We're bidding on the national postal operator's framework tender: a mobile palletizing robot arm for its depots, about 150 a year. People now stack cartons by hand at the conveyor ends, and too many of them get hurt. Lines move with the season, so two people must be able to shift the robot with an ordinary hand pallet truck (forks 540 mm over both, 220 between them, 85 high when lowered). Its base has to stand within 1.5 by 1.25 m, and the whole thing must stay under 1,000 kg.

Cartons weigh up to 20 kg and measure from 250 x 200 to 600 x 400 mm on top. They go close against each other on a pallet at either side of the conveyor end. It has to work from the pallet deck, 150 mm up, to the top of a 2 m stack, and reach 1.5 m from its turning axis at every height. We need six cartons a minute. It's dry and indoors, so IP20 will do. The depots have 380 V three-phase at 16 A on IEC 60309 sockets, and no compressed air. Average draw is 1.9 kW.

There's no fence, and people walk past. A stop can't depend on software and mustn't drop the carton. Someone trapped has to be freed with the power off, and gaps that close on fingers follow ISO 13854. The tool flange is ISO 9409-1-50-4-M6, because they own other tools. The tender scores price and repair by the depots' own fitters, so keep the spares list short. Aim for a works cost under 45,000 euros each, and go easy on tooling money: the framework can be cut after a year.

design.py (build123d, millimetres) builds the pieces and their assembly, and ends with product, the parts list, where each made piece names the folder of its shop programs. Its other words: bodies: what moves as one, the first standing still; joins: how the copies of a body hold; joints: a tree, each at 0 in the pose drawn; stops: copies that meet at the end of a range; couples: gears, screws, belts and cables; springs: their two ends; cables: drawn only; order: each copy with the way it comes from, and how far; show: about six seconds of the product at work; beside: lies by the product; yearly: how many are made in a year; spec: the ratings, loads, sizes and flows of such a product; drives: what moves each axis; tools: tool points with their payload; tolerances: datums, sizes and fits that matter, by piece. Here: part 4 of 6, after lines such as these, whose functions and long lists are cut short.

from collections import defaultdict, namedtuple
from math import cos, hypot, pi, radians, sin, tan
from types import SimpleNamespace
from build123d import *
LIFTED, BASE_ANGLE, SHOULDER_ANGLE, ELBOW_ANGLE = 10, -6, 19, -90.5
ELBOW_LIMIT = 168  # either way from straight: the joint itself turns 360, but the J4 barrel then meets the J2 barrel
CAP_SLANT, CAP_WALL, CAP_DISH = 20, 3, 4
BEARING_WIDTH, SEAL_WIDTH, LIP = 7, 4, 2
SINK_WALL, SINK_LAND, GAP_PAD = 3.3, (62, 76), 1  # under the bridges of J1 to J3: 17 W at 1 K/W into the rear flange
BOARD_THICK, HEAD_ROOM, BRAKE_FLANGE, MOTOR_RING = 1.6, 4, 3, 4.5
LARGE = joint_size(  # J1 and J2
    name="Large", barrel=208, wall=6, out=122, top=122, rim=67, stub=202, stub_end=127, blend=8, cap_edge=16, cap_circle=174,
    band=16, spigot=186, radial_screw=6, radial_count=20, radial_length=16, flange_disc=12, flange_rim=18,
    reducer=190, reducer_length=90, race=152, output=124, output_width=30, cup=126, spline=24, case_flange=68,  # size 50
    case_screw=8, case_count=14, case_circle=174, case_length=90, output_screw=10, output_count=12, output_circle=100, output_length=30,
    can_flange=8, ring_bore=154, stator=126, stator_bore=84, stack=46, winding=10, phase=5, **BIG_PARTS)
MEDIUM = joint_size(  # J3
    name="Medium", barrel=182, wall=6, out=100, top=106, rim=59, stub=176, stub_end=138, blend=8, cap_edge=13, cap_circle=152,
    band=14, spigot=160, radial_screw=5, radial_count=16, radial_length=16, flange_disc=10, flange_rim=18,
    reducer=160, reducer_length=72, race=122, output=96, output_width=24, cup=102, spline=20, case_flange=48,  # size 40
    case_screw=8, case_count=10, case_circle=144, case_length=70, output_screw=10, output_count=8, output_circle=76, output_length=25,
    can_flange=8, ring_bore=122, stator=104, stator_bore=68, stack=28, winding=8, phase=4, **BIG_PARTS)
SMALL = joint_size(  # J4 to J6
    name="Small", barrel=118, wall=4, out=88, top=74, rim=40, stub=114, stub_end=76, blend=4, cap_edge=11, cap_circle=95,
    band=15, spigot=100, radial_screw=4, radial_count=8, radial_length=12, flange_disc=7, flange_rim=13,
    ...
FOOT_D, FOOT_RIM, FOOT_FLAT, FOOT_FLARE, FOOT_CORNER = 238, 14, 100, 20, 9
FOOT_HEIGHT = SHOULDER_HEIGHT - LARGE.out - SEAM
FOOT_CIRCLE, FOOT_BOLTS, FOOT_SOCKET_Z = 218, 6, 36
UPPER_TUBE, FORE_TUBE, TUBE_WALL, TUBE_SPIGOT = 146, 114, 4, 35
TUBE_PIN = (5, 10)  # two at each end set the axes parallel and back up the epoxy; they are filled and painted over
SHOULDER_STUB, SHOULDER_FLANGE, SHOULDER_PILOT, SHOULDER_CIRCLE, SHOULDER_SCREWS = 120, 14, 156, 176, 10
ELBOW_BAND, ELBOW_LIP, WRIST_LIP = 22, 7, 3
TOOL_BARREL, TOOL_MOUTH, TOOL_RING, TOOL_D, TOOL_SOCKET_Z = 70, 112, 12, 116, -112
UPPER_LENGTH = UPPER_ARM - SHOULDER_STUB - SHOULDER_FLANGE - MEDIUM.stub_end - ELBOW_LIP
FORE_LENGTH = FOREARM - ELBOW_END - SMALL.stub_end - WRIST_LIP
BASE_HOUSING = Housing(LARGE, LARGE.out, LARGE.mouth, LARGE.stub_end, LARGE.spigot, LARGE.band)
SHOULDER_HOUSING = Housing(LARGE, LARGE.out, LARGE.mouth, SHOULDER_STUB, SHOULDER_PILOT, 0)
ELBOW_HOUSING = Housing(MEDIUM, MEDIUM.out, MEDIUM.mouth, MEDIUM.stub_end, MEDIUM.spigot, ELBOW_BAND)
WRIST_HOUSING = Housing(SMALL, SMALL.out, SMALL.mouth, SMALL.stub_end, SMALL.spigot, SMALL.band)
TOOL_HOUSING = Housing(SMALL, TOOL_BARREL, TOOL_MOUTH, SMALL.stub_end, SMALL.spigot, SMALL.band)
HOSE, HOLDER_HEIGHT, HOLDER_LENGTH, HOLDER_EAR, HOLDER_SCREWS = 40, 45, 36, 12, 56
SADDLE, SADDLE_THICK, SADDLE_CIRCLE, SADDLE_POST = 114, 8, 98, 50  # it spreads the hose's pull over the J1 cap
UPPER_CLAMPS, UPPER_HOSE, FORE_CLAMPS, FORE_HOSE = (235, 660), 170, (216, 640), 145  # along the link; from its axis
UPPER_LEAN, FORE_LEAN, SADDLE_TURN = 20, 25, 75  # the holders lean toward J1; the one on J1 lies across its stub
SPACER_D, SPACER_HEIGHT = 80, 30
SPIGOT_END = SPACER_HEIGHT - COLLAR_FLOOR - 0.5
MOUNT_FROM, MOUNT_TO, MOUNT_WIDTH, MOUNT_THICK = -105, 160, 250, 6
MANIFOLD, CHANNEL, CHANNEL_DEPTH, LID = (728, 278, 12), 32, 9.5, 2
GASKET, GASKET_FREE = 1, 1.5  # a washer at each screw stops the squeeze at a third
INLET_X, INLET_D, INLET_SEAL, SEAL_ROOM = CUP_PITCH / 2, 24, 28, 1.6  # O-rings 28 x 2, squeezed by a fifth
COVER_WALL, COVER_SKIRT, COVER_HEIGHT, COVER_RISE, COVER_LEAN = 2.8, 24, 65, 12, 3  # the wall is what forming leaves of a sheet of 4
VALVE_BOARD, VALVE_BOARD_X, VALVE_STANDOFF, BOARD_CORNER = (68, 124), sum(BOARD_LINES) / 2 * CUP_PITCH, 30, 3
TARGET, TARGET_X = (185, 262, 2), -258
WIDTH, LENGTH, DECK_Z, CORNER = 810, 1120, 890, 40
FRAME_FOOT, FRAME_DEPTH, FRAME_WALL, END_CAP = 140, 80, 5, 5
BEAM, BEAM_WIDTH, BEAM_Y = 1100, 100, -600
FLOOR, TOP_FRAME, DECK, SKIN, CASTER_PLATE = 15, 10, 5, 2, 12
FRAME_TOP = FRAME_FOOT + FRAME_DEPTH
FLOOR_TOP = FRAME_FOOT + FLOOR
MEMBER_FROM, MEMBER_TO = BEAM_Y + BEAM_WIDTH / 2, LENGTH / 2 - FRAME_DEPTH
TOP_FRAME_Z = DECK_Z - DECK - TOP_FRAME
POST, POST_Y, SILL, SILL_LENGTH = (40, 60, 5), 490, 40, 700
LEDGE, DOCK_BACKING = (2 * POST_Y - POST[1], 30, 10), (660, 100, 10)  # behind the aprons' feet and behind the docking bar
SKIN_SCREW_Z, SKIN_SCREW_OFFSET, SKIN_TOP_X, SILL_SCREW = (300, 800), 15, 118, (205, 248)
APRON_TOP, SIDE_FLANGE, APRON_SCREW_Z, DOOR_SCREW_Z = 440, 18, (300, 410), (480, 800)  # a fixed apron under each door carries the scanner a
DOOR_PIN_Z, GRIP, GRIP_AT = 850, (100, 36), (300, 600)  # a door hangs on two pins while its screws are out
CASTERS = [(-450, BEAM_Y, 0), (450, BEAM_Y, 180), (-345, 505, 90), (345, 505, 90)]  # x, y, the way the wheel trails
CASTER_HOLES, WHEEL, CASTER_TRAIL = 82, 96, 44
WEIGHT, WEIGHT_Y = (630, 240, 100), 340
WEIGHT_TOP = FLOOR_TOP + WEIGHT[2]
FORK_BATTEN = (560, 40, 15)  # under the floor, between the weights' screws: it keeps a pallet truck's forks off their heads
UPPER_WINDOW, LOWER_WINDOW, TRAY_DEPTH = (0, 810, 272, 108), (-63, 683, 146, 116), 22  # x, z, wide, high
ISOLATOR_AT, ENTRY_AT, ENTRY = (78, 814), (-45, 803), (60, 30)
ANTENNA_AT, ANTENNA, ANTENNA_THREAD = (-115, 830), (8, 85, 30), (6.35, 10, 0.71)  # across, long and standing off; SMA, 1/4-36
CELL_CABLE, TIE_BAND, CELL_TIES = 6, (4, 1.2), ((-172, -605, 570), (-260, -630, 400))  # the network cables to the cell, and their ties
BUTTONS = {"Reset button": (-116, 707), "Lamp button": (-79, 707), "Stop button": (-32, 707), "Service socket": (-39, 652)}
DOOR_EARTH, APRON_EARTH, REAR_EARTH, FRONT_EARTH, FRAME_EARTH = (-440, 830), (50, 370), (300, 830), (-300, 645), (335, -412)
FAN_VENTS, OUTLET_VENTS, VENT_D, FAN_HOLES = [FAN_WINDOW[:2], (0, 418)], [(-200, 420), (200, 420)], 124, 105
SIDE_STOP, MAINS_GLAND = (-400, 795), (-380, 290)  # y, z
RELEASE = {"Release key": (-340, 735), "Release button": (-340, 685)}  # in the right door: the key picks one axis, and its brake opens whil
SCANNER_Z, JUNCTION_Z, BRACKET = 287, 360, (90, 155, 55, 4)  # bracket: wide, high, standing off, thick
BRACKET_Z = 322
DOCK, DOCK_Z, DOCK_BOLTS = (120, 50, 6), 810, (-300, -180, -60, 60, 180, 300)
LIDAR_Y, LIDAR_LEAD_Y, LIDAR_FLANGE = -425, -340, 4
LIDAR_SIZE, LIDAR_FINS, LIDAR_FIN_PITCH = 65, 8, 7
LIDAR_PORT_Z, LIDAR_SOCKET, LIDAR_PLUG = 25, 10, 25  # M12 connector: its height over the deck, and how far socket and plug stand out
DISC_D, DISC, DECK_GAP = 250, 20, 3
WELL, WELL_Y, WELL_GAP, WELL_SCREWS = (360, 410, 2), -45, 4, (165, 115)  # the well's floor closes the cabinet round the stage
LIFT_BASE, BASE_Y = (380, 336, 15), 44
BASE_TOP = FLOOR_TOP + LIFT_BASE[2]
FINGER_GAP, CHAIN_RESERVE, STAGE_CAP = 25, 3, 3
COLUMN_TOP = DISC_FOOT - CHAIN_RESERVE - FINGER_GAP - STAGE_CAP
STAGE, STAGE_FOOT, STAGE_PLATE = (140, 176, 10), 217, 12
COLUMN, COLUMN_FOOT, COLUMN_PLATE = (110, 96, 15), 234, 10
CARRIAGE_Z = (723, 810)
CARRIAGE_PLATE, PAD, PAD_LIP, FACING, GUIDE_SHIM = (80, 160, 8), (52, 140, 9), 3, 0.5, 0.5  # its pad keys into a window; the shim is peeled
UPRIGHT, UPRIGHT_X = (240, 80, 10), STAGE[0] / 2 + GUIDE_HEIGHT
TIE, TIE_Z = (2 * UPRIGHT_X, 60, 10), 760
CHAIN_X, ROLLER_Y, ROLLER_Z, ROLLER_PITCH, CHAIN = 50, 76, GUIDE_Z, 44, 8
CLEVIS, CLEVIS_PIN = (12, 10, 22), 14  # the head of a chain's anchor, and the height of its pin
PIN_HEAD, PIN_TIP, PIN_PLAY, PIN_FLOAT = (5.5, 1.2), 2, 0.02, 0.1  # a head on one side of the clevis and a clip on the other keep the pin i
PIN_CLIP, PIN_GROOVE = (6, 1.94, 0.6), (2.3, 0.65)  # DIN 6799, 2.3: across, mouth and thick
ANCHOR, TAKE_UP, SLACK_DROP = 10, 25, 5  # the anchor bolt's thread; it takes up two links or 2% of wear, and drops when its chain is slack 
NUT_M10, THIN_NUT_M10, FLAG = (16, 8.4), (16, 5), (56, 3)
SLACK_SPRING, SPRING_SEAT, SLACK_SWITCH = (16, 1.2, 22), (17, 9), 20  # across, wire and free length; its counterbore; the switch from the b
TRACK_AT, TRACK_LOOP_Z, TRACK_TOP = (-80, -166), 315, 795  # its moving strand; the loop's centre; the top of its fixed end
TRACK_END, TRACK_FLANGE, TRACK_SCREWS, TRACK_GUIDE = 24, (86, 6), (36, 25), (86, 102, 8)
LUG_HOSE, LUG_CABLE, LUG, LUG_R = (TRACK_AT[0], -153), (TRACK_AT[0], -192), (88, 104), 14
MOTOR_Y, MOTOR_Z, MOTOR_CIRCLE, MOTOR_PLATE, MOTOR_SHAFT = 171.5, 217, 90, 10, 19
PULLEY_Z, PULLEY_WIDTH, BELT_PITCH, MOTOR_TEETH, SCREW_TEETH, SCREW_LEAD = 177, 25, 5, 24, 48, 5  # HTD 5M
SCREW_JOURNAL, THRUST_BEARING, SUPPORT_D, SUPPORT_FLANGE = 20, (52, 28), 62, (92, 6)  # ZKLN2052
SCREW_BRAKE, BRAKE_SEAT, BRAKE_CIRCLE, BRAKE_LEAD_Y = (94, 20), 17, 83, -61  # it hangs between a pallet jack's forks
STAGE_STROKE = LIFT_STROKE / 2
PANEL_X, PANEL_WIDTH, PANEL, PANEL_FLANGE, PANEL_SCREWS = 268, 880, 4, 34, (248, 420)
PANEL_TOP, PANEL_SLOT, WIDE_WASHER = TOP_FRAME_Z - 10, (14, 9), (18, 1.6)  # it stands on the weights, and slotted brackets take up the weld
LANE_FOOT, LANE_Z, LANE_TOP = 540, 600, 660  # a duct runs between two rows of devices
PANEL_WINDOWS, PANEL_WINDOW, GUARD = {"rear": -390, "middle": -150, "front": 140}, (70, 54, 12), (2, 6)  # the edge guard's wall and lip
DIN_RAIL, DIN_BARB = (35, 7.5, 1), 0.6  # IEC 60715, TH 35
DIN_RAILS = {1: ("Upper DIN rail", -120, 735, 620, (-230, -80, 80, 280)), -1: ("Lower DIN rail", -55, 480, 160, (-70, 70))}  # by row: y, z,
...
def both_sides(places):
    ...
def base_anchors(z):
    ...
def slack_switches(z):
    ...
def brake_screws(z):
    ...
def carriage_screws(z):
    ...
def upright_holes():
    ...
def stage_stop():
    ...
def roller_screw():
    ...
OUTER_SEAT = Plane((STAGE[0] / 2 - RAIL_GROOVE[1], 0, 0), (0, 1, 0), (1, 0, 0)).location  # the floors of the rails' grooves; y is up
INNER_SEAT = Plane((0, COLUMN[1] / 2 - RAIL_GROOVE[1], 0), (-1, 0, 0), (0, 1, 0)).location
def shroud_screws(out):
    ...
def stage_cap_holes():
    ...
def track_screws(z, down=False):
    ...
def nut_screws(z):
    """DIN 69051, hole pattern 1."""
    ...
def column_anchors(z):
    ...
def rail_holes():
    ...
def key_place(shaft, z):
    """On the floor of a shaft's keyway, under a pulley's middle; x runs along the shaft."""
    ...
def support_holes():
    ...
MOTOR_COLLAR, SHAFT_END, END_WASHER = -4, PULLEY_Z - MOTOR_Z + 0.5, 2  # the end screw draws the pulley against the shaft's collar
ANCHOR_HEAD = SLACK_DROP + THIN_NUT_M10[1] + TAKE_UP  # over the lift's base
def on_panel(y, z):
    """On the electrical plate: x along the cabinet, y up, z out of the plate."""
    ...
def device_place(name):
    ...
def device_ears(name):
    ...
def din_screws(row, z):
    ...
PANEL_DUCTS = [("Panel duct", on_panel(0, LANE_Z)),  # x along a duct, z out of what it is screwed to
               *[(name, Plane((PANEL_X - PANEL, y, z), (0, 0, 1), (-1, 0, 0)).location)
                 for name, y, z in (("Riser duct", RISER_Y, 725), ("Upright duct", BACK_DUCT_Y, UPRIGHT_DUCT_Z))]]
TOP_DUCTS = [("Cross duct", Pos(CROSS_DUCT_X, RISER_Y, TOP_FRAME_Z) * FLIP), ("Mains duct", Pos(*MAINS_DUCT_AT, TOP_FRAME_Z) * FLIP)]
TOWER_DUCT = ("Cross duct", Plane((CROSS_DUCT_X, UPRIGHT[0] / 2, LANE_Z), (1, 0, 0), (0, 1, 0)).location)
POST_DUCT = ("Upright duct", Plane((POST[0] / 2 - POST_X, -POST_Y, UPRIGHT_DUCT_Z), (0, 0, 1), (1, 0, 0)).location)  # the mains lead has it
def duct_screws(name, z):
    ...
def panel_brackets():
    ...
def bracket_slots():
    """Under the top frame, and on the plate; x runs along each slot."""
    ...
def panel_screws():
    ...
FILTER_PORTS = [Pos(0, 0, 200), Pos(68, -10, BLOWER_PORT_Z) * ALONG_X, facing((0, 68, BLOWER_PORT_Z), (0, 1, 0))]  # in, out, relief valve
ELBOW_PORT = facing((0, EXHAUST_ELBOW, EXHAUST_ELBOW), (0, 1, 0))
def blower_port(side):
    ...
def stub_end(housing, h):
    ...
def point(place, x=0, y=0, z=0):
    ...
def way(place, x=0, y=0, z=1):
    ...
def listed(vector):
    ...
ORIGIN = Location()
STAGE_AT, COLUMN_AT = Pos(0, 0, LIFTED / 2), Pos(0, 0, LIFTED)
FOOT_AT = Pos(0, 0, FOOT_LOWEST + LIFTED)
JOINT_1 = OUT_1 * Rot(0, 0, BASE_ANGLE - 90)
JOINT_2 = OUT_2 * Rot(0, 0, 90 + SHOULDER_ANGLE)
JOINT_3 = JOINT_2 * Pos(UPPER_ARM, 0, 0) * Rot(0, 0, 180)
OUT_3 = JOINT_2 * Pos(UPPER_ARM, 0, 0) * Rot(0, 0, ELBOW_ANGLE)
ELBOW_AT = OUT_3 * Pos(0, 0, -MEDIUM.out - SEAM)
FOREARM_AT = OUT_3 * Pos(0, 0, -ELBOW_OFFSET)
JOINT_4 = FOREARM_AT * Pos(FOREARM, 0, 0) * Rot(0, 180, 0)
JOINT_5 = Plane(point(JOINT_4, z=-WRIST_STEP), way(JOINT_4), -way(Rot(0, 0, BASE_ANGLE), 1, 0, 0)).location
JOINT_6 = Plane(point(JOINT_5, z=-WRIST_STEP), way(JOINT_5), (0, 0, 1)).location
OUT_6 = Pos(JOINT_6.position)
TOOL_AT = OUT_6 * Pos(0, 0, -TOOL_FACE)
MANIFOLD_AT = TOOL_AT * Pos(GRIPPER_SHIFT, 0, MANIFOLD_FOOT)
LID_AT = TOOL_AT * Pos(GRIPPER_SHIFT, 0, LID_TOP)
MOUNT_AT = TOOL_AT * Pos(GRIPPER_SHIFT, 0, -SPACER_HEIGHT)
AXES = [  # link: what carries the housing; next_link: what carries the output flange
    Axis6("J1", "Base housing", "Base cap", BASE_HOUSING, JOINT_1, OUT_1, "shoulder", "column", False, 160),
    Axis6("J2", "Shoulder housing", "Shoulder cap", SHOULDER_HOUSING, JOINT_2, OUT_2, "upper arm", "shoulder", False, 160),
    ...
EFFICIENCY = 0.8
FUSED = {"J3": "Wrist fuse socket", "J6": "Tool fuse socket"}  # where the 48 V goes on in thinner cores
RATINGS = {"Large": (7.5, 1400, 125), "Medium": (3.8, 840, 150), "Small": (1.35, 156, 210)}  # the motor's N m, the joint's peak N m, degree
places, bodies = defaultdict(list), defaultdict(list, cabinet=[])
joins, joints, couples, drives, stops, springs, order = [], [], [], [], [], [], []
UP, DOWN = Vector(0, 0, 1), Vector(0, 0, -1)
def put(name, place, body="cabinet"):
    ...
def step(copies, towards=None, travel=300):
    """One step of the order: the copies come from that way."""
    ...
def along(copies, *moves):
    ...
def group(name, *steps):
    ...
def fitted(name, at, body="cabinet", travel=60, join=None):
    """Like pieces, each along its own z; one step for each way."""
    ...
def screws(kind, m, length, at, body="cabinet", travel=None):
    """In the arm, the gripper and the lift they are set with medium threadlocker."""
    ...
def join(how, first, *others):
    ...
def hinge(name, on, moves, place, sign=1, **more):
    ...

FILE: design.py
def build_joint(axis):
    """The cartridge, then the joint with its housing, output flange, board and cap."""
    j, at, out, link, after, rotor_body = axis.h.size, axis.place, axis.out, axis.link, axis.next_link, f"{axis.name} rotor"
    size, kind, up, down = j.name, j.kind, way(at), -way(at)

    def z(height):
        return at * Pos(0, 0, height)

    def bearing(height):
        return put(f"{kind} bearing outer ring", z(height), link), put(f"{kind} bearing inner ring", z(height), rotor_body)

    can, stator, seal = put(f"{size} motor can", at, link), put(f"{size} stator", at, link), put(f"{kind} shaft seal", z(j.spline_top), link)
    shaft, rotor = put(f"{size} rotor shaft", at, rotor_body), put(f"{size} rotor", at, rotor_body)
    if j is SMALL:
        tail = [put("Small tail bush", z(j.shaft_top), rotor_body)]
    else:
        tail = [put("Tail bearing outer ring", z(j.shaft_top), rotor_body), put("Tail bearing inner ring", z(j.shaft_top), after)]
    front, rear, flange = bearing(j.bearing_foot), bearing(j.can_top), put(f"{size} rear flange", at, link)
    brake, disc = put(f"{kind} brake", z(j.rear_top), link), put(f"{kind} brake disc", z(j.rear_top), rotor_body)
    motor_ring, output_ring = put(f"{kind} motor encoder ring", z(j.board_z - HEAD_ROOM),
                                  rotor_body), put(f"{kind} output encoder ring", z(j.board_z - HEAD_ROOM), after)
    wave, flexspline = put(f"{size} wave generator", at, rotor_body), put(f"{size} flexspline", out, after)
    reducer = [put(f"{size} circular spline", at, link), put(f"{size} output bearing outer ring", at, link),
               put(f"{size} output bearing inner ring", out, after), flexspline, wave]
    join("glue", can, stator)
    join("press", can, seal)
    join("glue", shaft, rotor, motor_ring, wave)  # the brake's hub lies between its shoulder and the encoder's ring
    join("press", shaft, tail[0], front[1], rear[1])
    inner_seal = [] if j is SMALL else [put("Inner shaft seal", z(j.shaft_foot), rotor_body)]  # it runs on the output tube, and keeps the grease from the brake
    join("press", shaft, *inner_seal)
    join("glue", flange, rear[0])  # the shaft's shoulders hold it between the can's lip and the shim, against the wave generator's thrust either way
    shim = put(f"{kind} shim ring", z(j.can_top + BEARING_WIDTH), link)
    sink, pad = [], []
    if j is not SMALL:
        cup = put("Heat sink", z(j.rear_top), link)
        sink = [step(cup, up), *screws("Countersunk", 3, 30, moved(z(j.rear_top), sink_screws(j, sink_shelf(j))), link),
                *fitted("Brake lead grommet", moved(z(j.rear_top), sink_lead_hole(j)), link, 20, (cup, "press"))]
        join("glue", cup, filler := put("Gap pad", z(j.board_z - GAP_PAD), link))
        pad = [{"put": [filler], "in_place": "poured"}]  # it cures under the board, and does not press on it
    spindle = group(f"{axis.name} spindle", step(shaft), step(rotor, up), step(tail, up), step(front + tuple(inner_seal), down), step(rear, up))
    cartridge = group(
        f"{axis.name} cartridge", step(can), step(stator, up), step(spindle, up), step(seal, down), step(shim, up), step(flange, up),
        *screws("Cap", j.rear_screw, 16, moved(at, rear_screws(j, j.rear_top)), link), step([brake, disc], up),
        *fitted(f"{kind} standoff", moved(at, standoff_places(j, j.rear_top + BRAKE_FLANGE)), link), *sink, step(motor_ring, up), step(reducer, down))

    tool = axis.h is TOOL_HOUSING
    output = put("Tool flange", OUT_6, after) if tool else put(f"{size} output flange", out, after)
    tube, o_ring = put(f"{size} output tube", out, after), put(f"{size} O-ring", out * Pos(0, 0, 4.75 - (TOOL_BARREL + TOOL_RING if tool else j.out)), after)
    join("glue", tube, output, output_ring)
    flanged = group(f"{axis.name} output", step(output), step(tube, down), step(o_ring, up))

    board = put(f"{kind} drive board", z(j.board_z), link)
    sockets = {"brake": "Brake socket", "safety": "Safety socket", "shaft": FUSED.get(axis.name, f"{kind} socket")}
    parts = [put(sockets.get(name, "Small socket" if j is SMALL else "Angled socket"), z(j.board_z) * place, link) for name, place in socket_places(j).items()]
    heads = [put("Encoder read head", z(j.board_z) * place, link) for place in head_places(j)]
    join("solder", board, *parts, *heads)
    loaded = group(f"{axis.name} board", step(board), step(parts, up), step(heads, down))

    housing, cap = put(axis.housing, at, link), put(axis.cap, at, link)
    seats = [seat * Pos(0, 0, CAP_WALL) for seat in cap_seats(j)]
    steps = [step(housing), step(cartridge, down),
             *screws("Cap", j.case_screw, j.case_length, moved(at, case_holes(j, j.spline_top - j.case_flange).places), link)]
    if tool:
        join("glue", housing, wrist_ring := put("Wrist ring", at, link))
        steps.append(step(wrist_ring, down))
    steps += [step(flanged, down), *screws("Cap", j.output_screw, j.output_length, moved(out, output_screws(j)), after),
              step(output_ring, up), *pad, step(loaded, up),
              *screws("Cap", 3, 8, moved(at, standoff_places(j, j.board_z + BOARD_THICK)), link)]
    if axis.h is BASE_HOUSING:
        dish = z(j.top - CAP_DISH)
        under = [dish * place * FLIP for place in saddle_screws(-CAP_WALL)]
        cap = group("base cap", step(cap), step(put("Hose saddle", dish, link), up), *screws("Cap", 4, 20, moved(dish, saddle_screws(SADDLE_THICK)), link),
                    *fitted("Washer M4", under, link), *fitted("Lock nut M4", [place * Pos(0, 0, 0.8) for place in under], link))
    steps += [step(cap, up), *screws("Cap", j.cap_screw, 12, moved(at, seats), link)]

    # The ranges are the bare arm's, and the encoders count turns. With the hose clamped on, the controller keeps J1 from -10 to 220,
    # where the hose unwinds and the shoulder stays clear of it, J2 and J3 within half a turn either way, J4 from -15 to 105, J5 within 20 either way
    # and J6 from -180 to 90: all over that range the hose's last length clears the wrist in bends of three diameters
    reach = [-ELBOW_LIMIT - ELBOW_ANGLE, ELBOW_LIMIT - ELBOW_ANGLE] if axis.h is ELBOW_HOUSING else [-360, 360]
    hinge(axis.name, *((link, after) if axis.on_housing else (after, link)), at, range=reach)
    hinge(rotor_body, link, rotor_body, at)
    couples.append({"follows": rotor_body, "drive": axis.name, "ratio": -axis.ratio if axis.on_housing else axis.ratio,
                    "between": [wave, flexspline], "unit": True})
    torque, peak, speed = RATINGS[size]
    drives.append({"joint": axis.name, "by": [stator, rotor], "rated": round(torque * axis.ratio * EFFICIENCY), "peak": peak, "speed": speed, "brake": True})
    return group(axis.name, *steps), housing


def seam(j, end, body, seat, band=None):
    """The radial screws of a seam, and the band that is stretched over them."""
    width = band or j.band
    rubber = put("Wide seam band" if band else f"{j.name} seam band", end, body)
    join("press", seat, rubber)  # the band is endless: it waits on the barrel, and is then stretched into its seat
    return [*screws("Countersunk", j.radial_screw, j.radial_length, moved(end, seam_screws(j, width)), body), {"put": [rubber], "in_place": "opened"}]

def hose_holder(place, body, coupling=None):
    seat, cap = put("Hose holder", place, body), put("Hose holder cap", place, body)
    if coupling:
        join("clamp", seat, coupling)
    return [*[step(copy, way(place), 80) for copy in (seat, coupling, cap) if copy],
            *screws("Cap", 5, 65, moved(place, holder_holes(HOLDER_HEIGHT + HOLDER_EAR)), body)]


def clamp_place(link, x, lean):
    """z along the link and x toward the hose."""
    return link * Pos(x, 0, 0) * ALONG_X * Rot(0, 0, 90 - lean)


UPPER_HOLDERS = [clamp_place(JOINT_2, x, UPPER_LEAN) * ALONG_X * Pos(0, 0, UPPER_HOSE - HOLDER_HEIGHT) for x in UPPER_CLAMPS]
FORE_HOLDERS = [clamp_place(FOREARM_AT, x, FORE_LEAN) * ALONG_X * Pos(0, 0, FORE_HOSE - HOLDER_HEIGHT) for x in FORE_CLAMPS]
COUPLING_AT = FORE_HOLDERS[-1] * Pos(-HOLDER_LENGTH / 2, 0, HOLDER_HEIGHT) * Rot(0, -90, 0)
BASE_HOLDER = JOINT_1 * Pos(0, 0, LARGE.top - CAP_DISH + SADDLE_THICK + SADDLE_POST) * Rot(0, 0, SADDLE_TURN)


def band_clamps(name, holders, tube, reach, body, towards):
    """They are slid over the tube before its far end is glued in."""
    steps = []
    for holder in holders:
        centre = holder * Pos(0, 0, HOLDER_HEIGHT - reach) * Rot(0, -90, 0)
        liner, band = put(f"{name} clamp liner", centre, body), put(f"{name} band clamp", centre, body)
        join("clamp", tube, liner)
        steps.append(step([liner, band], towards, 600))
    return steps


def pin_tube(tube, place, d, root, body):
    return fitted("Dowel 5x10", moved(place, tube_pins(d - 2 * (TUBE_PIN[1] + SUNK), root)), body, 20, (tube, "press"))


def build_arm():
    built = [build_joint(axis) for axis in AXES]
    (j1, j2, j3, j4, j5, j6), housings = zip(*built)
    shoulder_end, elbow_end, wrist_end = stub_end(JOINT_2, SHOULDER_HOUSING), stub_end(JOINT_3, ELBOW_HOUSING), stub_end(JOINT_4, WRIST_HOUSING)
    upper, fore = put("Upper arm tube", shoulder_end * Pos(0, 0, SHOULDER_FLANGE),
                      "upper arm"), put("Forearm tube", wrist_end * Pos(0, 0, WRIST_LIP), "forearm")
    flanges = put("Shoulder flange", shoulder_end, "upper arm"), put("Elbow flange", elbow_end, "upper arm")
    elbow, wrist_flange, foot = put("Elbow", ELBOW_AT, "forearm"), put("Wrist flange", wrist_end, "forearm"), put("Foot", FOOT_AT, "column")
    join("glue", upper, *flanges)
    join("glue", fore, elbow, wrist_flange)
    upper_at, fore_at = shoulder_end * Pos(0, 0, SHOULDER_FLANGE), wrist_end * Pos(0, 0, WRIST_LIP)
    upper_link = group("upper tube", step(upper), *band_clamps("Upper", UPPER_HOLDERS, upper, UPPER_HOSE, "upper arm", way(shoulder_end)),
                       step(flanges[1], -way(elbow_end)), *pin_tube(upper, upper_at, UPPER_TUBE, UPPER_LENGTH - TUBE_SPIGOT, "upper arm"))
    fore_link = group("fore tube", step(fore), step(elbow, way(wrist_end), 400), *pin_tube(fore, fore_at, FORE_TUBE, FORE_LENGTH - TUBE_SPIGOT, "forearm"),
                      *band_clamps("Forearm", FORE_HOLDERS, fore, FORE_HOSE, "forearm", -way(wrist_end)),
                      step(wrist_flange, -way(wrist_end)), *pin_tube(fore, fore_at, FORE_TUBE, 0, "forearm"))
    upper_arm = group("upper arm", step(j2), step(flanges[0], way(shoulder_end)),
                      *screws("Countersunk", 8, 30, moved(shoulder_end, shoulder_flange_holes()[0].places), "upper arm"),
                      step(upper_link, way(shoulder_end)), *pin_tube(upper, upper_at, UPPER_TUBE, 0, "upper arm"),
                      step(j3, -way(elbow_end)), *seam(MEDIUM, elbow_end, "upper arm", housings[2], ELBOW_BAND))
    hand_end, wrist_stub = stub_end(JOINT_6, TOOL_HOUSING), stub_end(JOINT_5, WRIST_HOUSING)
    wrist = group("wrist", step(j5), step(j6, -way(hand_end)), *seam(SMALL, hand_end, "hand", housings[5]),
                  step(j4, way(wrist_stub)), *seam(SMALL, wrist_stub, "wrist", housings[4]))
    base_end = stub_end(JOINT_1, BASE_HOUSING)
    arm = group("arm", step(upper_arm), step(j1, -way(base_end), 400), *seam(LARGE, base_end, "shoulder", housings[0]),
                step(fore_link, -way(OUT_3)), *seam(MEDIUM, ELBOW_AT, "forearm", elbow),
                step(wrist, -way(wrist_end)), *seam(SMALL, wrist_end, "forearm", housings[3]))
    steps = [*fitted("Dowel 8x20", moved(FOOT_AT, foot_dowels(-10)), "column", join=("Adapter disc-1", "press")), step(foot, UP),
             *screws("Cap", 10, 30, moved(FOOT_AT, circle(FOOT_BOLTS, FOOT_CIRCLE, FOOT_RIM)), "column"),
             *fitted("Foot gland", moved(FOOT_AT, foot_socket()), "column"),
             step(arm, UP, 900), *seam(LARGE, FOOT_AT * Pos(0, 0, FOOT_HEIGHT), "column", foot),
             *fitted("Tool connector", moved(OUT_6, tool_socket()), "gripper")]
    for holders, body in ((UPPER_HOLDERS, "upper arm"), (FORE_HOLDERS, "forearm")):
        for holder in holders:
            steps += hose_holder(holder, body, put("Hose coupling", COUPLING_AT, body) if holder is FORE_HOLDERS[-1] else None)
    return steps + fitted("Hose post", moved(BASE_HOLDER, holder_holes(-SADDLE_POST)), "shoulder") + hose_holder(BASE_HOLDER, "shoulder")


VALVE_BOARD_AT = LID_AT * Pos(VALVE_BOARD_X, 0, VALVE_STANDOFF)
INLET_AT = MOUNT_AT * Pos(INLET_X, 0, 0)
SPOUT_AT = INLET_AT * SPOUT


def build_gripper():
    g = "gripper"
    board = put("Valve board", VALVE_BOARD_AT, g)
    sockets = [put("Small socket", VALVE_BOARD_AT * place, g) for place in VALVE_SOCKETS.values()]
    join("solder", board, *sockets)
    board = group("valve board", step(board), step(sockets, UP))
    cover, tops = put("Gripper cover", MANIFOLD_AT, g), moved(MANIFOLD_AT, spots(TARGET_SPOTS, COVER_HEIGHT))
    cover = group("cover", step(cover), step(put("Calibration plate", MANIFOLD_AT * Pos(TARGET_X, 0, COVER_HEIGHT), g), UP),
                  *screws("Button", 3, 12, moved(Pos(0, 0, TARGET[2]), tops), g), *fitted("Lock nut M3", [top * Pos(0, 0, -COVER_WALL) * FLIP for top in tops], g))
    rings = [put("Inlet O-ring", place, g) for place in (LID_AT * Pos(INLET_X, 0, SEAL_ROOM / 2), INLET_AT * Pos(0, 0, -MOUNT_THICK - SEAL_ROOM / 2))]
    sleeve = group("sleeve", step(put("Inlet sleeve", LID_AT * Pos(INLET_X, 0, 0), g)), step(rings[0], DOWN, 20), step(rings[1], UP, 20))
    pad = group("suction pad", step(put("Manifold", MANIFOLD_AT, g)),
                step([put("Suction cup", MANIFOLD_AT * place, g) for place in spots(CUP_SPOTS)], DOWN, 80),
                step(put("Manifold gasket", LID_AT * Pos(0, 0, -LID - (GASKET + GASKET_FREE) / 2), g), UP),
                *fitted("Washer M5", moved(LID_AT, spots(BANK_SPOTS + BOARD_SPOTS, -LID - GASKET)), g),
                step(put("Manifold lid", LID_AT * Pos(0, 0, -LID), g), UP),
                *fitted("Valve bank", [LID_AT * Pos(x, 0, 0) for x in CUP_X], g), *screws("Cap", 4, 20, moved(LID_AT, spots(BANK_SPOTS, 10)), g),
                *fitted("Valve board standoff", moved(LID_AT, spots(BOARD_SPOTS)), g), step(board, UP),
                *screws("Cap", 3, 8, moved(VALVE_BOARD_AT, spots(valve_board_holes(), BOARD_THICK)), g),
                *fitted("Gripper post", moved(LID_AT, spots(POST_SPOTS, -LID - GASKET)), g), step(sleeve, UP),
                step(cover, UP), *screws("Button", 3, 8, moved(MANIFOLD_AT, cover_screws(COVER_FACE)), g))
    spacer, collar = put("Tool spacer", TOOL_AT, g), put("Tool collar", TOOL_AT, g)
    spacer = group("spacer", step(spacer), *fitted("Dowel 6x16", moved(TOOL_AT, tool_dowel(-10)), g, join=(spacer, "press")))
    mount = put("Mount plate", TOOL_AT * Pos(0, 0, -SPACER_HEIGHT - MOUNT_THICK), g)
    head = group("gripper head", step(collar), *fitted("Dowel 5x10", moved(TOOL_AT, collar_dowels(TUBE_PIN[1] / 2 - SPACER_HEIGHT)), g, join=(collar, "press")),
                 step(mount, DOWN, 60), *screws("Countersunk", 6, 12, moved(TOOL_AT, collar_screws(-SPACER_HEIGHT - MOUNT_THICK)), g))
    gripper = group("gripper", step(pad), step(head, UP, 100), *screws("Countersunk", 6, 65, moved(MOUNT_AT, spots(POST_SPOTS)), g),
                    step(put("Hose inlet", INLET_AT, g), UP, 70), *screws("Cap", 5, 10, moved(MOUNT_AT, spots(INLET_SCREWS, 4)), g),
                    *fitted("Lead grommet", [TOOL_AT * Pos(*MOUNT_LEAD, -SPACER_HEIGHT)], g, join=(mount, "press")))  # its lead is plugged in before the cover goes on
    return [step(spacer, DOWN, 100), *screws("Countersunk", 6, 35, moved(TOOL_AT, tool_screws(-SPIGOT_END, True)), g),
            step(gripper, DOWN, 100), *screws("Countersunk", 5, 16, moved(TOOL_AT, coupling_screws(SPACER_D)), g)]


def build_frame():
    """Welded in a jig, then powder coated."""
    z, front_y = FRAME_FOOT + FRAME_DEPTH / 2, LENGTH / 2 - FRAME_DEPTH / 2
    beam, front = put("Rear beam", Pos(-BEAM_LENGTH / 2, BEAM_Y, z) * ALONG_X), put("Front member", Pos(-CROSS_LENGTH / 2, front_y, z) * ALONG_X)
    sides = [put("Side member", Pos(s * (WIDTH - FRAME_DEPTH) / 2, MEMBER_FROM, z) * Rot(-90, 0, 0)) for s in (-1, 1)]
    floor = put("Floor plate", Pos(0, 0, FRAME_FOOT))
    steps = [step(floor), step(sides[0], (-1, 0, 0)), step(sides[1], (1, 0, 0)), step(beam, (0, -1, 0)), step(front, (0, 1, 0))]
    for member in (beam, front, floor):
        join("weld", member, *sides)
    for name, member, length, y in (("Beam cap", beam, BEAM_LENGTH, BEAM_Y), ("Member cap", front, CROSS_LENGTH, front_y)):
        steps += fitted(name, [Pos(s * length / 2, y, z) * Rot(0, s * 90, 0) for s in (-1, 1)], join=(member, "weld"))
    pads = [put("Caster plate", Pos(x, y, CASTER_TOP)) for x, y, _ in CASTERS]
    battens = [put("Fork batten", Pos(0, end * WEIGHT_Y, FRAME_FOOT - FORK_BATTEN[2])) for end in (-1, 1)]
    join("weld", floor, *battens)
    join("weld", beam, *pads[:2])
    join("weld", front, *pads[2:])
    posts = [put("Post", Pos(x, y, FRAME_TOP) * Rot(0, 0, 180 * (x < 0))) for x, y in corners(POST_X, POST_Y)]
    sills = [put("Sill", Rot(0, 0, turned) * Pos(-SILL_LENGTH / 2, -SILL_Y, FRAME_TOP + SILL / 2) * ALONG_X) for turned in (0, 180)]
    top = put("Top frame", Pos(0, 0, TOP_FRAME_Z))
    join("weld", top, *posts)
    join("weld", sides[0], posts[0], sills[0])
    join("weld", sides[1], posts[2], sills[0])
    join("weld", front, posts[1], posts[3], sills[1])
    ledges = [put("Door ledge", Plane((s * (WIDTH / 2 - SKIN), 0, FRAME_TOP + LEDGE[1] / 2), (0, -s, 0), (-s, 0, 0)).location) for s in (-1, 1)]
    backing = put("Docking backing", Plane((0, LENGTH / 2 - SKIN, TOP_FRAME_Z - DOCK_BACKING[1] / 2), (1, 0, 0), (0, -1, 0)).location)
    for member, piece in (*zip(sides, ledges), (top, backing)):
        join("weld", member, piece)
    steps += [step(pads, DOWN, 100), step(battens, DOWN, 100), step(sills, UP), step(posts, UP), step(ledges, UP), step(top, UP), step(backing, (0, 1, 0))]
    for post, (x, y) in zip(posts, corners(POST_X, POST_Y)):
        side, end = x / POST_X, y / POST_Y
        steps += fitted("Dowel 6x16", [facing((x + side * (POST[0] / 2 - 11), y - end * SKIN_SCREW_OFFSET, DOOR_PIN_Z), (side, 0, 0))], join=(post, "press"))
    for k, (x, y, trail) in enumerate(CASTERS, 1):
        at, swivel, wheel = Pos(x, y, 0) * Rot(0, 0, trail), f"caster {k}", f"wheel {k}"
        hub = at * Pos(CASTER_TRAIL, 0, WHEEL / 2) * Rot(90, 0, 0)
        steps += [step([put("Caster top", Pos(x, y, 0)), put("Caster fork", at, swivel), put("Levelling pad", at * Pos(-40, 0, 0), swivel),
                        put("Caster wheel", hub, wheel)], DOWN, 150),
                  *screws("Cap", 8, 16, moved(Pos(x, y, 0), spots(corners(CASTER_HOLES / 2, CASTER_HOLES / 2), CASTER_TOP - 6, True)))]
        hinge(swivel, "cabinet", swivel, at * Pos(0, 0, CASTER_TOP - 18))
        hinge(wheel, swivel, wheel, hub)
    for name, end in (("Rear counterweight", -1), ("Front counterweight", 1)):
        steps += [along(put(name, Pos(0, end * WEIGHT_Y, FLOOR_TOP)), (0, 150 - end * WEIGHT_Y, 0), (0, 0, 900)),
                  *screws("Cap", 12, 35, moved(Pos(0, end * WEIGHT_Y, FRAME_FOOT), spots(WEIGHT_BOLTS, 0, True)))]
    return group("frame", *steps)


def guide(seat, shift, rail_body, carriage_body):
    """A rail with its two carriages. seat: on the rail's face at the floor, y up; shift: of the rail's body against the carriages'."""
    top = seat * Pos(0, COLUMN_TOP, 0)
    rail, carriages = put("Profile rail", top, rail_body), [put("Rail carriage", seat * Pos(0, z - shift, 0), carriage_body) for z in CARRIAGE_Z]
    return [step(rail, way(seat), 60), *screws("Cap", 5, 18, moved(top * Pos(0, 0, -8.5), rail_holes()), rail_body), step(carriages, UP, 220)]


def carriage_plates(faces, body):
    steps = []
    for face in faces:
        plate, t = face * Pos(0, 0, GUIDE_SHIM), CARRIAGE_PLATE[2]
        steps += [*fitted("Guide shim", [face], body, 30), *fitted("Carriage plate", [plate], body, 30),
                  *screws("Cap", 5, 16, moved(plate, spots(PLATE_BOLTS, t)), body), *screws("Cap", 5, 25, moved(plate, carriage_screws(t)), body)]
    return steps


def chain_pin(place, body):
    cheek = place * Pos(-CLEVIS[0] / 2, 0, CLEVIS_PIN) * ALONG_X
    pin, clip = put("Chain pin", cheek, body), put("Chain pin clip", cheek * Pos(0, 0, -PIN_FLOAT - PIN_CLIP[2]) * Rot(0, 0, -90), body)
    join("snap", pin, clip)
    return [along(pin, way(place, 20, 0, 0), way(place, 0, 300, 0)), step(clip, way(place, 0, 1, 0))]


def chain_tensioner(k, place):
    """Nut and lock nut under the base set the chain's length, and so its share of the load, which draws the flag up against the base.
    If the chain goes slack or breaks, the spring pushes the flag down from the switch, until the stop nut lands on the base.
    The stop nut carries no load, so it is set last, with medium threadlocker."""
    body, head, under = f"chain anchor {k}", place * Pos(0, 0, ANCHOR_HEAD), place * Pos(0, 0, -LIFT_BASE[2])
    bolt, stop_nut, spring = put("Anchor bolt", head, body), put("Thin nut M10", place * Pos(0, 0, SLACK_DROP), body), put("Slack spring", under)
    flag, nuts = put("Anchor flag", under * FLIP, body), under * Pos(0, 0, -FLAG[1]) * FLIP
    joints.append({"name": body, "type": "slide", "on": "cabinet", "moves": body, "at": listed(place.position), "axis": [0, 0, 1],
                   "range": [-SLACK_DROP, 0], "holds_by": "load"})
    stops.extend([{"joint": body, "at": 0, "between": [flag, "Lift base-1"]}, {"joint": body, "at": -SLACK_DROP, "between": [stop_nut, "Lift base-1"]}])
    springs.append({"copy": spring, "from": ["cabinet", listed(point(under, z=SPRING_SEAT[1]))], "to": [body, listed(under.position)]})
    fitting = [step(group(body, step(bolt), step(stop_nut, DOWN, 80)), UP, 80), step(spring, DOWN, 40), step(flag, DOWN, 40),
               *fitted("Nut M10", [nuts], body, 40), *fitted("Thin nut M10", [nuts * Pos(0, 0, NUT_M10[1])], body, 40)]
    return fitting, [{"put": [put("Leaf chain", head * Pos(0, 0, CLEVIS_PIN), body)], "in_place": "threaded"}, *chain_pin(head, body)]

def build_lift():
    stage_foot, column_foot = STAGE_AT * Pos(0, 0, STAGE_FOOT), COLUMN_AT * Pos(0, 0, COLUMN_FOOT)
    column_plate = put("Column plate", column_foot * Pos(0, 0, -COLUMN_PLATE), "column")
    mast = put("Inner column", column_foot, "column")
    steps = [step(mast), step(column_plate, DOWN), *fitted("Dowel 10x24", moved(FOOT_AT, spots(COLUMN_DOWELS, -DISC - 14)), "column", join=(mast, "press")),
             *screws("Countersunk", 8, 25, moved(column_foot, spots(COLUMN_FOOT_SCREWS, -COLUMN_PLATE, True)), "column")]
    for place in moved(column_foot, column_anchors(0)):
        steps += fitted("Chain anchor", [place], "column") + chain_pin(place, "column")
    for seat in both_sides([INNER_SEAT]):
        steps += guide(COLUMN_AT * seat, LIFTED / 2, "column", "stage")
    column = group("inner column", *steps)

    stage_plate, screw, nut = put("Stage plate", stage_foot * Pos(0, 0, -STAGE_PLATE), "stage"), put("Ball screw",
            ORIGIN, "lift screw"), put("Ball nut", stage_foot, "stage")
    pulley, buffers = put("Screw pulley", Pos(0, 0, PULLEY_Z), "lift screw"), [put("Column buffer", place, "stage")
            for place in moved(stage_foot, spots(STAGE_BUFFERS))]
    foot = group("stage foot", step(stage_plate), step([screw, nut], UP, 150),
                 *screws("Cap", 6, 20, moved(stage_foot, nut_screws(10)), "stage"), step(buffers, UP),
                 *fitted("Pulley key", [key_place(SCREW_JOURNAL, PULLEY_Z)], "lift screw", 20), step(pulley, DOWN))
    steps = [step(put("Middle stage", stage_foot, "stage")), step(column, UP, 700), *carriage_plates(moved(stage_foot, both_sides([STAGE_FACE])), "stage"),
             *screws("Set", COLUMN_STOP, 25, moved(stage_foot, both_sides([stage_stop()])), "stage")]
    column_stop = bodies["stage"][-1]
    for k, place in enumerate(moved(stage_foot, both_sides([roller_screw()])), 1):
        wall, roller = place * Pos(0, 0, -STAGE[2]) * FLIP, f"chain roller {k}"
        centre = wall * Pos(0, 0, STAGE[0] / 2 - STAGE[2] - CHAIN_X)
        steps += [step([put("Roller hub", wall, "stage"), put("Chain roller", centre, roller)], (0, way(place).X, 0), 60),
                  *screws("Countersunk", 8, 20, [place], "stage")]
        hinge(roller, "stage", roller, centre)
    steps += [step(foot, DOWN, 600), *screws("Cap", 6, 25, moved(stage_foot, spots(STAGE_FOOT_SCREWS, -STAGE_PLATE, True)), "stage")]
    for seat in both_sides([OUTER_SEAT]):
        steps += guide(STAGE_AT * seat, LIFTED / 2, "stage", "cabinet")
    for place in both_sides([stage_foot]):
        steps += [step(put("Chain shroud", place, "stage"), way(place, 0, 1, 0), 60), *screws("Button", 4, 10, moved(place, shroud_screws(SKIN)), "stage")]
    stage_top = STAGE_AT * Pos(0, 0, COLUMN_TOP)
    steps += [step(put("Stage cap", stage_top, "stage"), UP, 60), *screws("Countersunk", 4, 10, moved(stage_top, stage_cap_holes()[0].places), "stage")]
    stage = group("stages", *steps)

    on_base = Pos(0, 0, BASE_TOP)
    base, walls = put("Lift base", Pos(0, 0, FLOOR_TOP)), both_sides([on_base * Pos(UPRIGHT_X, 0, 0) * Rot(0, 0, -90)])
    uprights, ties = [put("Upright", place) for place in walls], both_sides([Pos(0, UPRIGHT[0] / 2, TIE_Z) * Rot(90, 0, 0)])
    tie_bars = [put("Tie bar", place) for place in ties]
    for piece in (base, *tie_bars):
        join("weld", piece, *uprights)
    support, bearing_at = put("Screw support", on_base), Pos(0, 0, BEARING_FOOT)
    thrust = [put("Thrust bearing outer ring", bearing_at), put("Thrust bearing inner ring", bearing_at, "lift screw")]
    join("snap", support, circlip := put("Circlip", Pos(0, 0, BEARING_TOP)))
    cushions = [put("Stage buffer", place) for place in moved(on_base, spots(BASE_BUFFERS))]
    motor_at = Pos(0, MOTOR_Y, MOTOR_Z)
    motor, spindle, pinion = put("Lift motor", motor_at), put("Lift motor shaft", motor_at, "lift motor"), put("Motor pulley",
            Pos(0, MOTOR_Y, PULLEY_Z), "lift motor")
    drive = group("lift drive", step(put("Motor plate", motor_at * Pos(0, 0, -MOTOR_PLATE))), step([motor, spindle], UP),
                  *screws("Cap", 6, 16, moved(motor_at, circle(4, MOTOR_CIRCLE, 8, 45))),
                  *fitted("Pulley key", [motor_at * key_place(MOTOR_SHAFT, PULLEY_Z - MOTOR_Z)], "lift motor", 20), step(pinion, DOWN),
                  *fitted("End washer", spots([(0, MOTOR_Y)], PULLEY_Z, True), "lift motor"),
                  *screws("Button", 6, 16, spots([(0, MOTOR_Y)], PULLEY_Z - END_WASHER, True), "lift motor"))
    belt, (stop, switches, *_) = put("Lift belt", Pos(0, 0, PULLEY_Z)), upright_holes()
    brake_at, (anchors, strands) = Pos(0, 0, BRAKE_TOP), zip(*[chain_tensioner(k, place) for k, place in enumerate(base_anchors(BASE_TOP), 1)])
    steps = [step(base), step(uprights, UP), step(tie_bars, UP), step(support, UP, 60), step(thrust, UP, 60), step(circlip, UP, 40),
             *screws("Countersunk", 6, 20, moved(on_base, support_holes()[0].places)), step(cushions, UP, 60),
             *sum(anchors, []), *fitted("Slack switch", slack_switches(BASE_TOP)), *fitted("Motor post", moved(on_base, spots(MOTOR_POSTS))),
             step(drive, UP), *screws("Cap", 6, 60, spots(MOTOR_POSTS, MOTOR_Z)),
             {"put": [belt], "in_place": "opened"},  # it is looped over the pinion and laid open round the bearing; the screw comes down through it
             step(stage, UP, 800), *sum(strands, []), step(put("Lock nut M20", bearing_at, "lift screw"), DOWN, 40), step(put("Brake ring", brake_at), DOWN, 60),
             step([put("Screw brake", brake_at), put("Screw brake hub", brake_at, "lift screw")], DOWN, 60),
             *screws("Cap", 5, 45, brake_screws(BRAKE_TOP - SCREW_BRAKE[1] + 5.5)), *carriage_plates([wall * UPRIGHT_FACE for wall in walls], "cabinet"),
             *screws("Cap", 10, 30, [wall * stop.places[0] for wall in walls])]
    stage_stopper = bodies["cabinet"][-1]
    steps += fitted("End switch", moved(walls[0], switches.places))

    reach = [-LIFTED / 2, STAGE_STROKE - LIFTED / 2]
    joints.append({"name": "lift", "type": "slide", "on": "cabinet", "moves": "stage", "at": [0, 0, CARRIAGE_Z[0]], "axis": [0, 0, 1], "range": reach})
    joints.append({"name": "lift column", "type": "slide", "on": "stage", "moves": "column", "at": [0, 0, CARRIAGE_Z[0]], "axis": [0, 0, 1],
                   "range": [reach[0] - CHAIN_RESERVE, reach[1]]})
    hinge("lift screw", "cabinet", "lift screw", on_base)
    hinge("lift motor", "cabinet", "lift motor", motor_at)
    couples.extend([{"follows": "lift column", "drive": "lift", "ratio": 1, "cable": True},  # two leaf chains
                    {"follows": "lift screw", "drive": "lift", "ratio": -360 / SCREW_LEAD, "between": [screw, nut], "unit": True},
                    {"follows": "lift motor", "drive": "lift screw", "between": [pinion, pulley], "belt": belt}])
    stops.extend([{"joint": "lift", "at": reach[0], "between": [stage_plate, cushions[0]]},
                  {"joint": "lift", "at": reach[1], "between": [stage_plate, stage_stopper]},
                  {"joint": "lift column", "at": reach[0] - CHAIN_RESERVE, "between": [column_plate, buffers[0]]},
                  {"joint": "lift column", "at": reach[1], "between": [column_plate, column_stop]}])
    drives.append({"joint": "lift", "by": [motor, spindle], "rated": 5400, "peak": 16000, "speed": 125,
                   "brake": True})  # at the middle stage: 2.4 N m, 2:1, lead 5
    return [step(group("lift", *steps), UP, 800), *screws("Cap", 12, 30, spots(BASE_BOLTS, BASE_TOP))]


def build_well():
    at = Pos(0, 0, COLUMN_TOP)
    floor, edge = put("Well floor", at), put("Safety edge", at * Pos(0, 0, WELL[2]))
    join("glue", floor, edge)
    guide_at = at * Pos(*TRACK_AT, WELL[2])
    well = group("well", step(floor), *fitted("Clinch nut", moved(guide_at, track_screws(-WELL[2], True)), join=(floor, "press")),
                 step(put("Energy chain guide", guide_at), UP), *screws("Countersunk", 4, 12, moved(guide_at, track_screws(TRACK_GUIDE[2]))), step(edge, UP))
    return [step(well, UP), *screws("Button", 5, 10, spots(corners(*WELL_SCREWS), COLUMN_TOP + WELL[2]))]


def track_end(place, body):
    return [step(put("Energy chain end", place, body), DOWN, 40), *screws("Cap", 5, 16, moved(place, track_screws(-TRACK_FLANGE[1], True)), body)]


def build_track_hanger():
    """The elbow in its holder, and under it the energy chain's fixed end on four posts."""
    at = Pos(HANGER_X, TRACK_AT[1], TRACK_TOP)
    elbow = put("Hose elbow", Pos(HANGER_X, LUG_HOSE[1], TOP_FRAME_Z - HOLDER_HEIGHT))
    return [*hose_holder(hanger_place(TOP_FRAME_Z), "cabinet", elbow), *fitted("Energy chain post", moved(at, track_screws(TOP_FRAME_Z - TRACK_TOP, True)), travel=20),
            *track_end(at, "cabinet")]


BLOWER_AT, FILTER_AT = Pos(BLOWER_X, WEIGHT_Y, WEIGHT_TOP), Pos(FILTER_X, FILTER_Y + 10, WEIGHT_TOP)
DOORS = {side: Plane((side * (WIDTH / 2 - SKIN), 0, 0), (0, side, 0), (side, 0, 0)).location for side in (-1, 1)}


def panel_fitting(name, place, nut="Panel nut"):
    return [step(put(name, place), way(place), 60), step(put(nut, place * Pos(0, 0, -SKIN) * FLIP), -way(place), 50)]


EARTH_POINTS = {}  # where each earth wire enters its lug; y points away from the wire


def earth_lug(name, seat):
    EARTH_POINTS[name] = seat * Pos(0, -21, 4)
    return [*fitted("Earth washer", [seat], travel=20), *fitted("Earth lug", [seat * Pos(0, 0, 0.6)], travel=20)]


def earth_stud(name, sheet, place, thick):
    """z = 0 on the sheet's far face. The coat is masked under the washer."""
    stud = put("Earth stud", place)
    join("press", sheet, stud)
    return [step(stud, -way(place), 20), *earth_lug(name, place * Pos(0, 0, thick)), *fitted("Nut M5", [place * Pos(0, 0, thick + 1.6)], travel=20)]


def on_tray(x, z):
    return Plane((x, SKIN + TRAY_DEPTH - SKIN - LENGTH / 2, z), (1, 0, 0), (0, -1, 0)).location


FAN_LEADS, FLOOR_LEADS, TOWER_LEAD = (180, 200), (-135, -155), 120  # x on the rear skin, y on the floor, x on the tower's front
SKIN_CLIPS = [Plane((x, SKIN - LENGTH / 2, z), (0, 0, 1), (0, 1, 0)).location for x, heights in zip(FAN_LEADS, ((745,), (745, 610, 475))) for z in heights]
FLOOR_CLIPS = spots([(x, y) for x in (60, 160) for y in FLOOR_LEADS], FLOOR_TOP)
TOWER_CLIPS = [Plane((TOWER_LEAD, UPRIGHT[0] / 2, z), (0, 0, 1), (0, 1, 0)).location for z in (280, 470)]


def duct(name, place):
    """The lid goes on when the wires are in."""
    return [*fitted(name, [place]), *screws("Cap", 4, 6, moved(place, duct_screws(name, DUCT_WALL)), travel=100), *fitted(f"{name} lid", [place], travel=20)]


def slotted_screws(at):
    return [*fitted("Wide washer M6", at, travel=10), *screws("Cap", 6, 12, [place * Pos(0, 0, WIDE_WASHER[1]) for place in at])]


def through_the_side(steps, side, off=100):
    """Each piece is brought in through the open side of the frame, that far off its seat, and then set on it."""
    return [along(s["put"], Vector(s["from"]) * off, side) for s in steps]


def build_panel():
    plate = put("Electrical plate", ORIGIN)
    guards = [put("Edge guard", on_panel(y, LANE_Z)) for y in PANEL_WINDOWS.values()]
    steps = [step(plate), *earth_stud("plate", plate, on_panel(*PANEL_EARTH) * Pos(0, 0, -PANEL), PANEL), {"put": guards, "in_place": "opened"}]
    for name, place in PANEL_DUCTS:
        steps += duct(name, place)
    for row, (name, y, z, *_) in DIN_RAILS.items():
        rail = put(name, on_panel(y, z))
        steps += [step(rail, (1, 0, 0), 60), *screws("Cap", 4, 6, moved(on_panel(y, z), din_screws(row, DIN_RAIL[2])))]
        for device in (device for device, size in ON_RAIL.items() if size[4] == row):
            steps += fitted(device.replace("Second c", "C"), [device_place(device)], travel=150, join=(rail, "snap"))
        steps += fitted("End stop", [on_panel(at, z) for at, on_row in END_STOPS if on_row == row], travel=150, join=(rail, "snap"))
    for name in SCREWED:
        steps += [*fitted(name, [device_place(name)], travel=150), *screws("Cap", 4, 6, moved(device_place(name), device_ears(name)))]
    return group("electrical plate", *steps)


def build_controls():
    frame_earth, controller_at, left, right = Pos(*FRAME_EARTH, TOP_FRAME_Z) * FLIP, Pos(*CONTROLLER_AT, WEIGHT_TOP), (-800, 0, 0), (800, 0, 0)
    blower = group("blower", step(put("Blower", BLOWER_AT)), *fitted("Exhaust elbow", [BLOWER_AT * blower_port(1)]),
                   *fitted("Silencer", [BLOWER_AT * blower_port(1) * ELBOW_PORT]),
                   *fitted("Hose connector", [BLOWER_AT * blower_port(-1)]))
    strainer = group("filter", step(put("Vacuum filter", FILTER_AT)), *fitted("Vacuum sensor", [FILTER_AT * Pos(38, 0, 200)]),
                     *fitted("Hose connector", moved(FILTER_AT, FILTER_PORTS[:2])), *fitted("Relief valve", [FILTER_AT * FILTER_PORTS[2]]))
    under_top, on_plate = ([bracket * slot for bracket in panel_brackets()] for slot in bracket_slots())
    return [*duct(*TOWER_DUCT), *fitted("Cable clip", TOWER_CLIPS, join=("Upright-1", "glue")), *fitted("Cable clip", FLOOR_CLIPS, join=("Floor plate-1", "glue")),
            *through_the_side(duct(*TOP_DUCTS[0]) + duct(*TOP_DUCTS[1]) + duct(*POST_DUCT), (0, -400, 0)),
            step(build_panel(), (1, 0, 0), 400), *through_the_side(slotted_screws(panel_screws()), left),
            step([put("Panel bracket", place) for place in panel_brackets()], (1, 0, 0)), *slotted_screws(on_plate),
            *through_the_side(slotted_screws(under_top), right, 17),
            *earth_lug("frame", frame_earth), *screws("Cap", 5, 10, [frame_earth * Pos(0, 0, 1.6)]),
            along(put("Arm controller", controller_at), (0, 20, 0), left), *screws("Cap", 6, 12, moved(controller_at, spots(CONTROLLER_EARS, 3))),
            *fitted("Arm connector", moved(controller_at, spots([ARM_SOCKET], CONTROLLER[2]))),
            along(blower, (0, 0, 20), (0, 500, 0)),
            *[along(put("Cap screw M8x16", BLOWER_AT * Pos(x, y, 4)), (0, 0, 25), (0, 250, 0) if y > 0 else (-600, 0, 0)) for x, y in BLOWER_FEET],
            step(strainer, (-1, 0, 0), 300), *screws("Cap", 6, 12, moved(FILTER_AT, spots(FILTER_FEET, 3))), *through_the_side(build_track_hanger(), left)]


def skin_earth(at):
    return Plane((at[0], -LENGTH / 2, at[1]), (-1, 0, 0), (0, 1, 0)).location


def build_skins():
    rear, turned = put("Rear skin", ORIGIN), Rot(0, 0, 180)
    trays = [put(name, on_tray(*window[:2]) * Pos(0, 0, -SKIN)) for name, window in (("Upper tray", UPPER_WINDOW), ("Lower tray", LOWER_WINDOW))]
    fan_seats = [Plane((x, sheets * SKIN - LENGTH / 2, z), (1, 0, 0), (0, -1, 0)).location for (x, z), sheets in zip(FAN_VENTS, (2, 1))]
    trays.append(put("Fan panel", fan_seats[0]))
    join("weld", rear, *trays)
    switch, inward, outward = on_tray(*ISOLATOR_AT), (0, 1, 0), (0, -1, 0)
    hinge("isolator", "cabinet", "isolator knob", switch, range=[0, 90])
    steps = [step(rear), step(trays, inward), *earth_stud("rear", rear, skin_earth(REAR_EARTH), SKIN), step(put("Isolator", switch * Pos(0, 0, -SKIN)), inward),
             step([put("Isolator plate", switch), put("Isolator knob", switch, "isolator knob")], outward),
             *screws("Button", 4, 14, moved(switch, spots(ISOLATOR_SCREWS, 5))), *fitted("Cable entry", [on_tray(*ENTRY_AT)], join=(trays[0], "snap"))]
    for name, at in BUTTONS.items():
        steps += panel_fitting(name, on_tray(*at))
    steps += panel_fitting("Antenna", on_tray(*ANTENNA_AT), "Antenna nut")
    for seat in fan_seats:
        steps += [step(put("Fan", seat), inward), *screws("Button", 4, 10, moved(seat, spots([(s * FAN_HOLES / 2, s * FAN_HOLES / 2) for s in (-1, 1)], SKIN)))]
    rear = group("rear skin", *steps, *fitted("Cable clip", SKIN_CLIPS, join=(rear, "glue")))

    dock_y = LENGTH / 2 + DOCK[0] / 2
    dock = put("Docking bar", Pos(-CROSS_LENGTH / 2, dock_y, DOCK_Z) * ALONG_X)
    dock = group("docking bar", step(dock), *fitted("Docking cap", [Pos(s * CROSS_LENGTH / 2, dock_y, DOCK_Z) * Rot(0, s * 90, 0) for s in (-1, 1)],
                                                    join=(dock, "weld")))
    front = put("Front skin", turned)
    front = group("front skin", step(front), *earth_stud("front", front, turned * skin_earth(FRONT_EARTH), SKIN))
    steps = [step(rear, outward), step(front, inward), step(dock, inward)]
    for x in DOCK_BOLTS:  # from inside, through the open deck
        bolt = put("Cap screw M6x20", facing((x, LENGTH / 2 - SKIN - DOCK_BACKING[2], DOCK_Z), outward))
        steps.append(along(bolt, (0, -25, 0), (-x, -20, 0), (0, -140, 0), (0, 0, 200)))
    for end in (ORIGIN, turned):
        steps += screws("Button", 5, 10, moved(end, skin_screws())) + screws("Button", 4, 10, moved(end, skin_top_screws()))

    for side, at in DOORS.items():
        hand, face = "Left" if side < 0 else "Right", at * Pos(0, 0, SKIN)
        bracket = face * Pos(0, BRACKET_Z, 0)
        scanner, box = (face * Pos(0, z, BRACKET[2]) for z in (SCANNER_Z, JUNCTION_Z))
        apron, leaf, stand = put(f"{hand} apron", at), put(f"{hand} door", at), put("Scanner bracket", bracket)
        stand = group(f"{hand.lower()} bracket", step(stand), *fitted("Door grommet", [box * Pos(0, 0, -BRACKET[3]) * FLIP], travel=20, join=(stand, "press")))
        lower = group(f"{hand.lower()} apron", step(apron), *fitted("Door grommet", [face * Pos(0, JUNCTION_Z, 0)], join=(apron, "press")),
                      *(panel_fitting("Mains gland", face * Pos(-MAINS_GLAND[0], MAINS_GLAND[1], 0), "Gland nut") if side < 0 else ()),
                      *earth_stud(f"{hand} apron", apron, face * Pos(side * APRON_EARTH[0], APRON_EARTH[1], 0) * FLIP, SKIN),
                      *fitted("Clinch nut", [bracket * place * FLIP for place in bracket_screws(-SKIN)], join=(apron, "press")),
                      step(stand, way(at)), *screws("Button", 4, 8, moved(bracket, bracket_screws(BRACKET[3]))),
                      step([put("Scanner", scanner), put("Scanner head", scanner * Pos(0, 0, 35))], way(at)),
                      *screws("Cap", 4, 10, moved(scanner, spots(SCANNER_SCREWS, 6))),
                      step(put("Junction box", box), way(at)), *screws("Cap", 4, 10, moved(box, spots(JUNCTION_SCREWS, 6))))
        door = group(f"{hand.lower()} door", step(leaf), *panel_fitting("Stop button", face * Pos(side * SIDE_STOP[0], SIDE_STOP[1], 0)),
                     *[s for name, spot in RELEASE.items() if side > 0 for s in panel_fitting(name, face * Pos(*spot, 0))],
                     *earth_stud(f"{hand} door", leaf, face * Pos(side * DOOR_EARTH[0], DOOR_EARTH[1], 0) * Rot(0, 180, 0), SKIN),
                     *fitted("Door grip", moved(face, spots(GRIP_SPOTS)), join=(leaf, "snap")))
        steps += [step(lower, way(at)), *screws("Button", 5, 10, moved(at, side_spots(APRON_SCREW_Z))),
                  step(door, way(at)), *screws("Button", 5, 10, moved(at, side_spots(DOOR_SCREW_Z)))]

    deck, disc_at, lidar_at = Pos(0, 0, SKIN_TOP), FOOT_AT * Pos(0, 0, -DISC), Pos(0, LIDAR_Y, DECK_Z)
    disc, plates = put("Adapter disc", disc_at, "column"), [put(name, deck) for name in ("Rear deck plate", "Front deck plate")]
    track_at = disc_at * Pos(*TRACK_AT, 0)
    hung = group("disc", step(disc), *track_end(track_at, "column"), step(put("Energy chain", track_at * Pos(0, 0, -TRACK_END), "column"), DOWN, 40))
    return steps + [*build_well(), step(put("Deck frame", deck), UP), step(plates, UP), *screws("Countersunk", 5, 12, spots(RIM_SCREWS + PLATE_SCREWS, DECK_Z)),
                    *screws("Cap", 6, 12, spots(DECK_BOLTS, DECK_Z)),
                    step([put("Lidar", lidar_at), put("Lidar dome", lidar_at * Pos(0, 0, 42)),
                          put("Lidar plug", lidar_at * facing((0, LIDAR_SIZE / 2 + LIDAR_SOCKET, LIDAR_PORT_Z), (0, 1, 0)))], UP),
                    *screws("Button", 4, 8, spots(LIDAR_SCREWS, DECK_Z + LIDAR_FLANGE)),
                    *fitted("Deck grommet", [Pos(0, LIDAR_LEAD_Y, DECK_Z)], join=(plates[0], "press")),
                    step(hung, UP, 700), *screws("Countersunk", 8, 40, moved(FOOT_AT, spots(COLUMN_TOP_SCREWS)), "column"),
                    *fitted("Hose grommet", [FOOT_AT * Pos(*LUG_HOSE, 0)], "column", join=(disc, "press")),
                    *fitted("Cable grommet", [FOOT_AT * Pos(*LUG_CABLE, 0)], "column", join=(disc, "press"))]


PLUG_AT = Pos(-475, -120, 36) * Rot(-90, 0, 0)
TIES_AT = [Plane(spot, x_dir=(2, 0, -1), z_dir=(-1, 0, -2)).location for spot in CELL_TIES]
main_steps = [step(build_frame()), *build_lift(), *build_controls(), *build_skins(), *build_arm(),
              *build_gripper(), step(put("Mains plug", PLUG_AT), (-1, 0, 0)), {"put": [put("Cable tie", place) for place in TIES_AT], "in_place": "tied"}]
order += main_steps
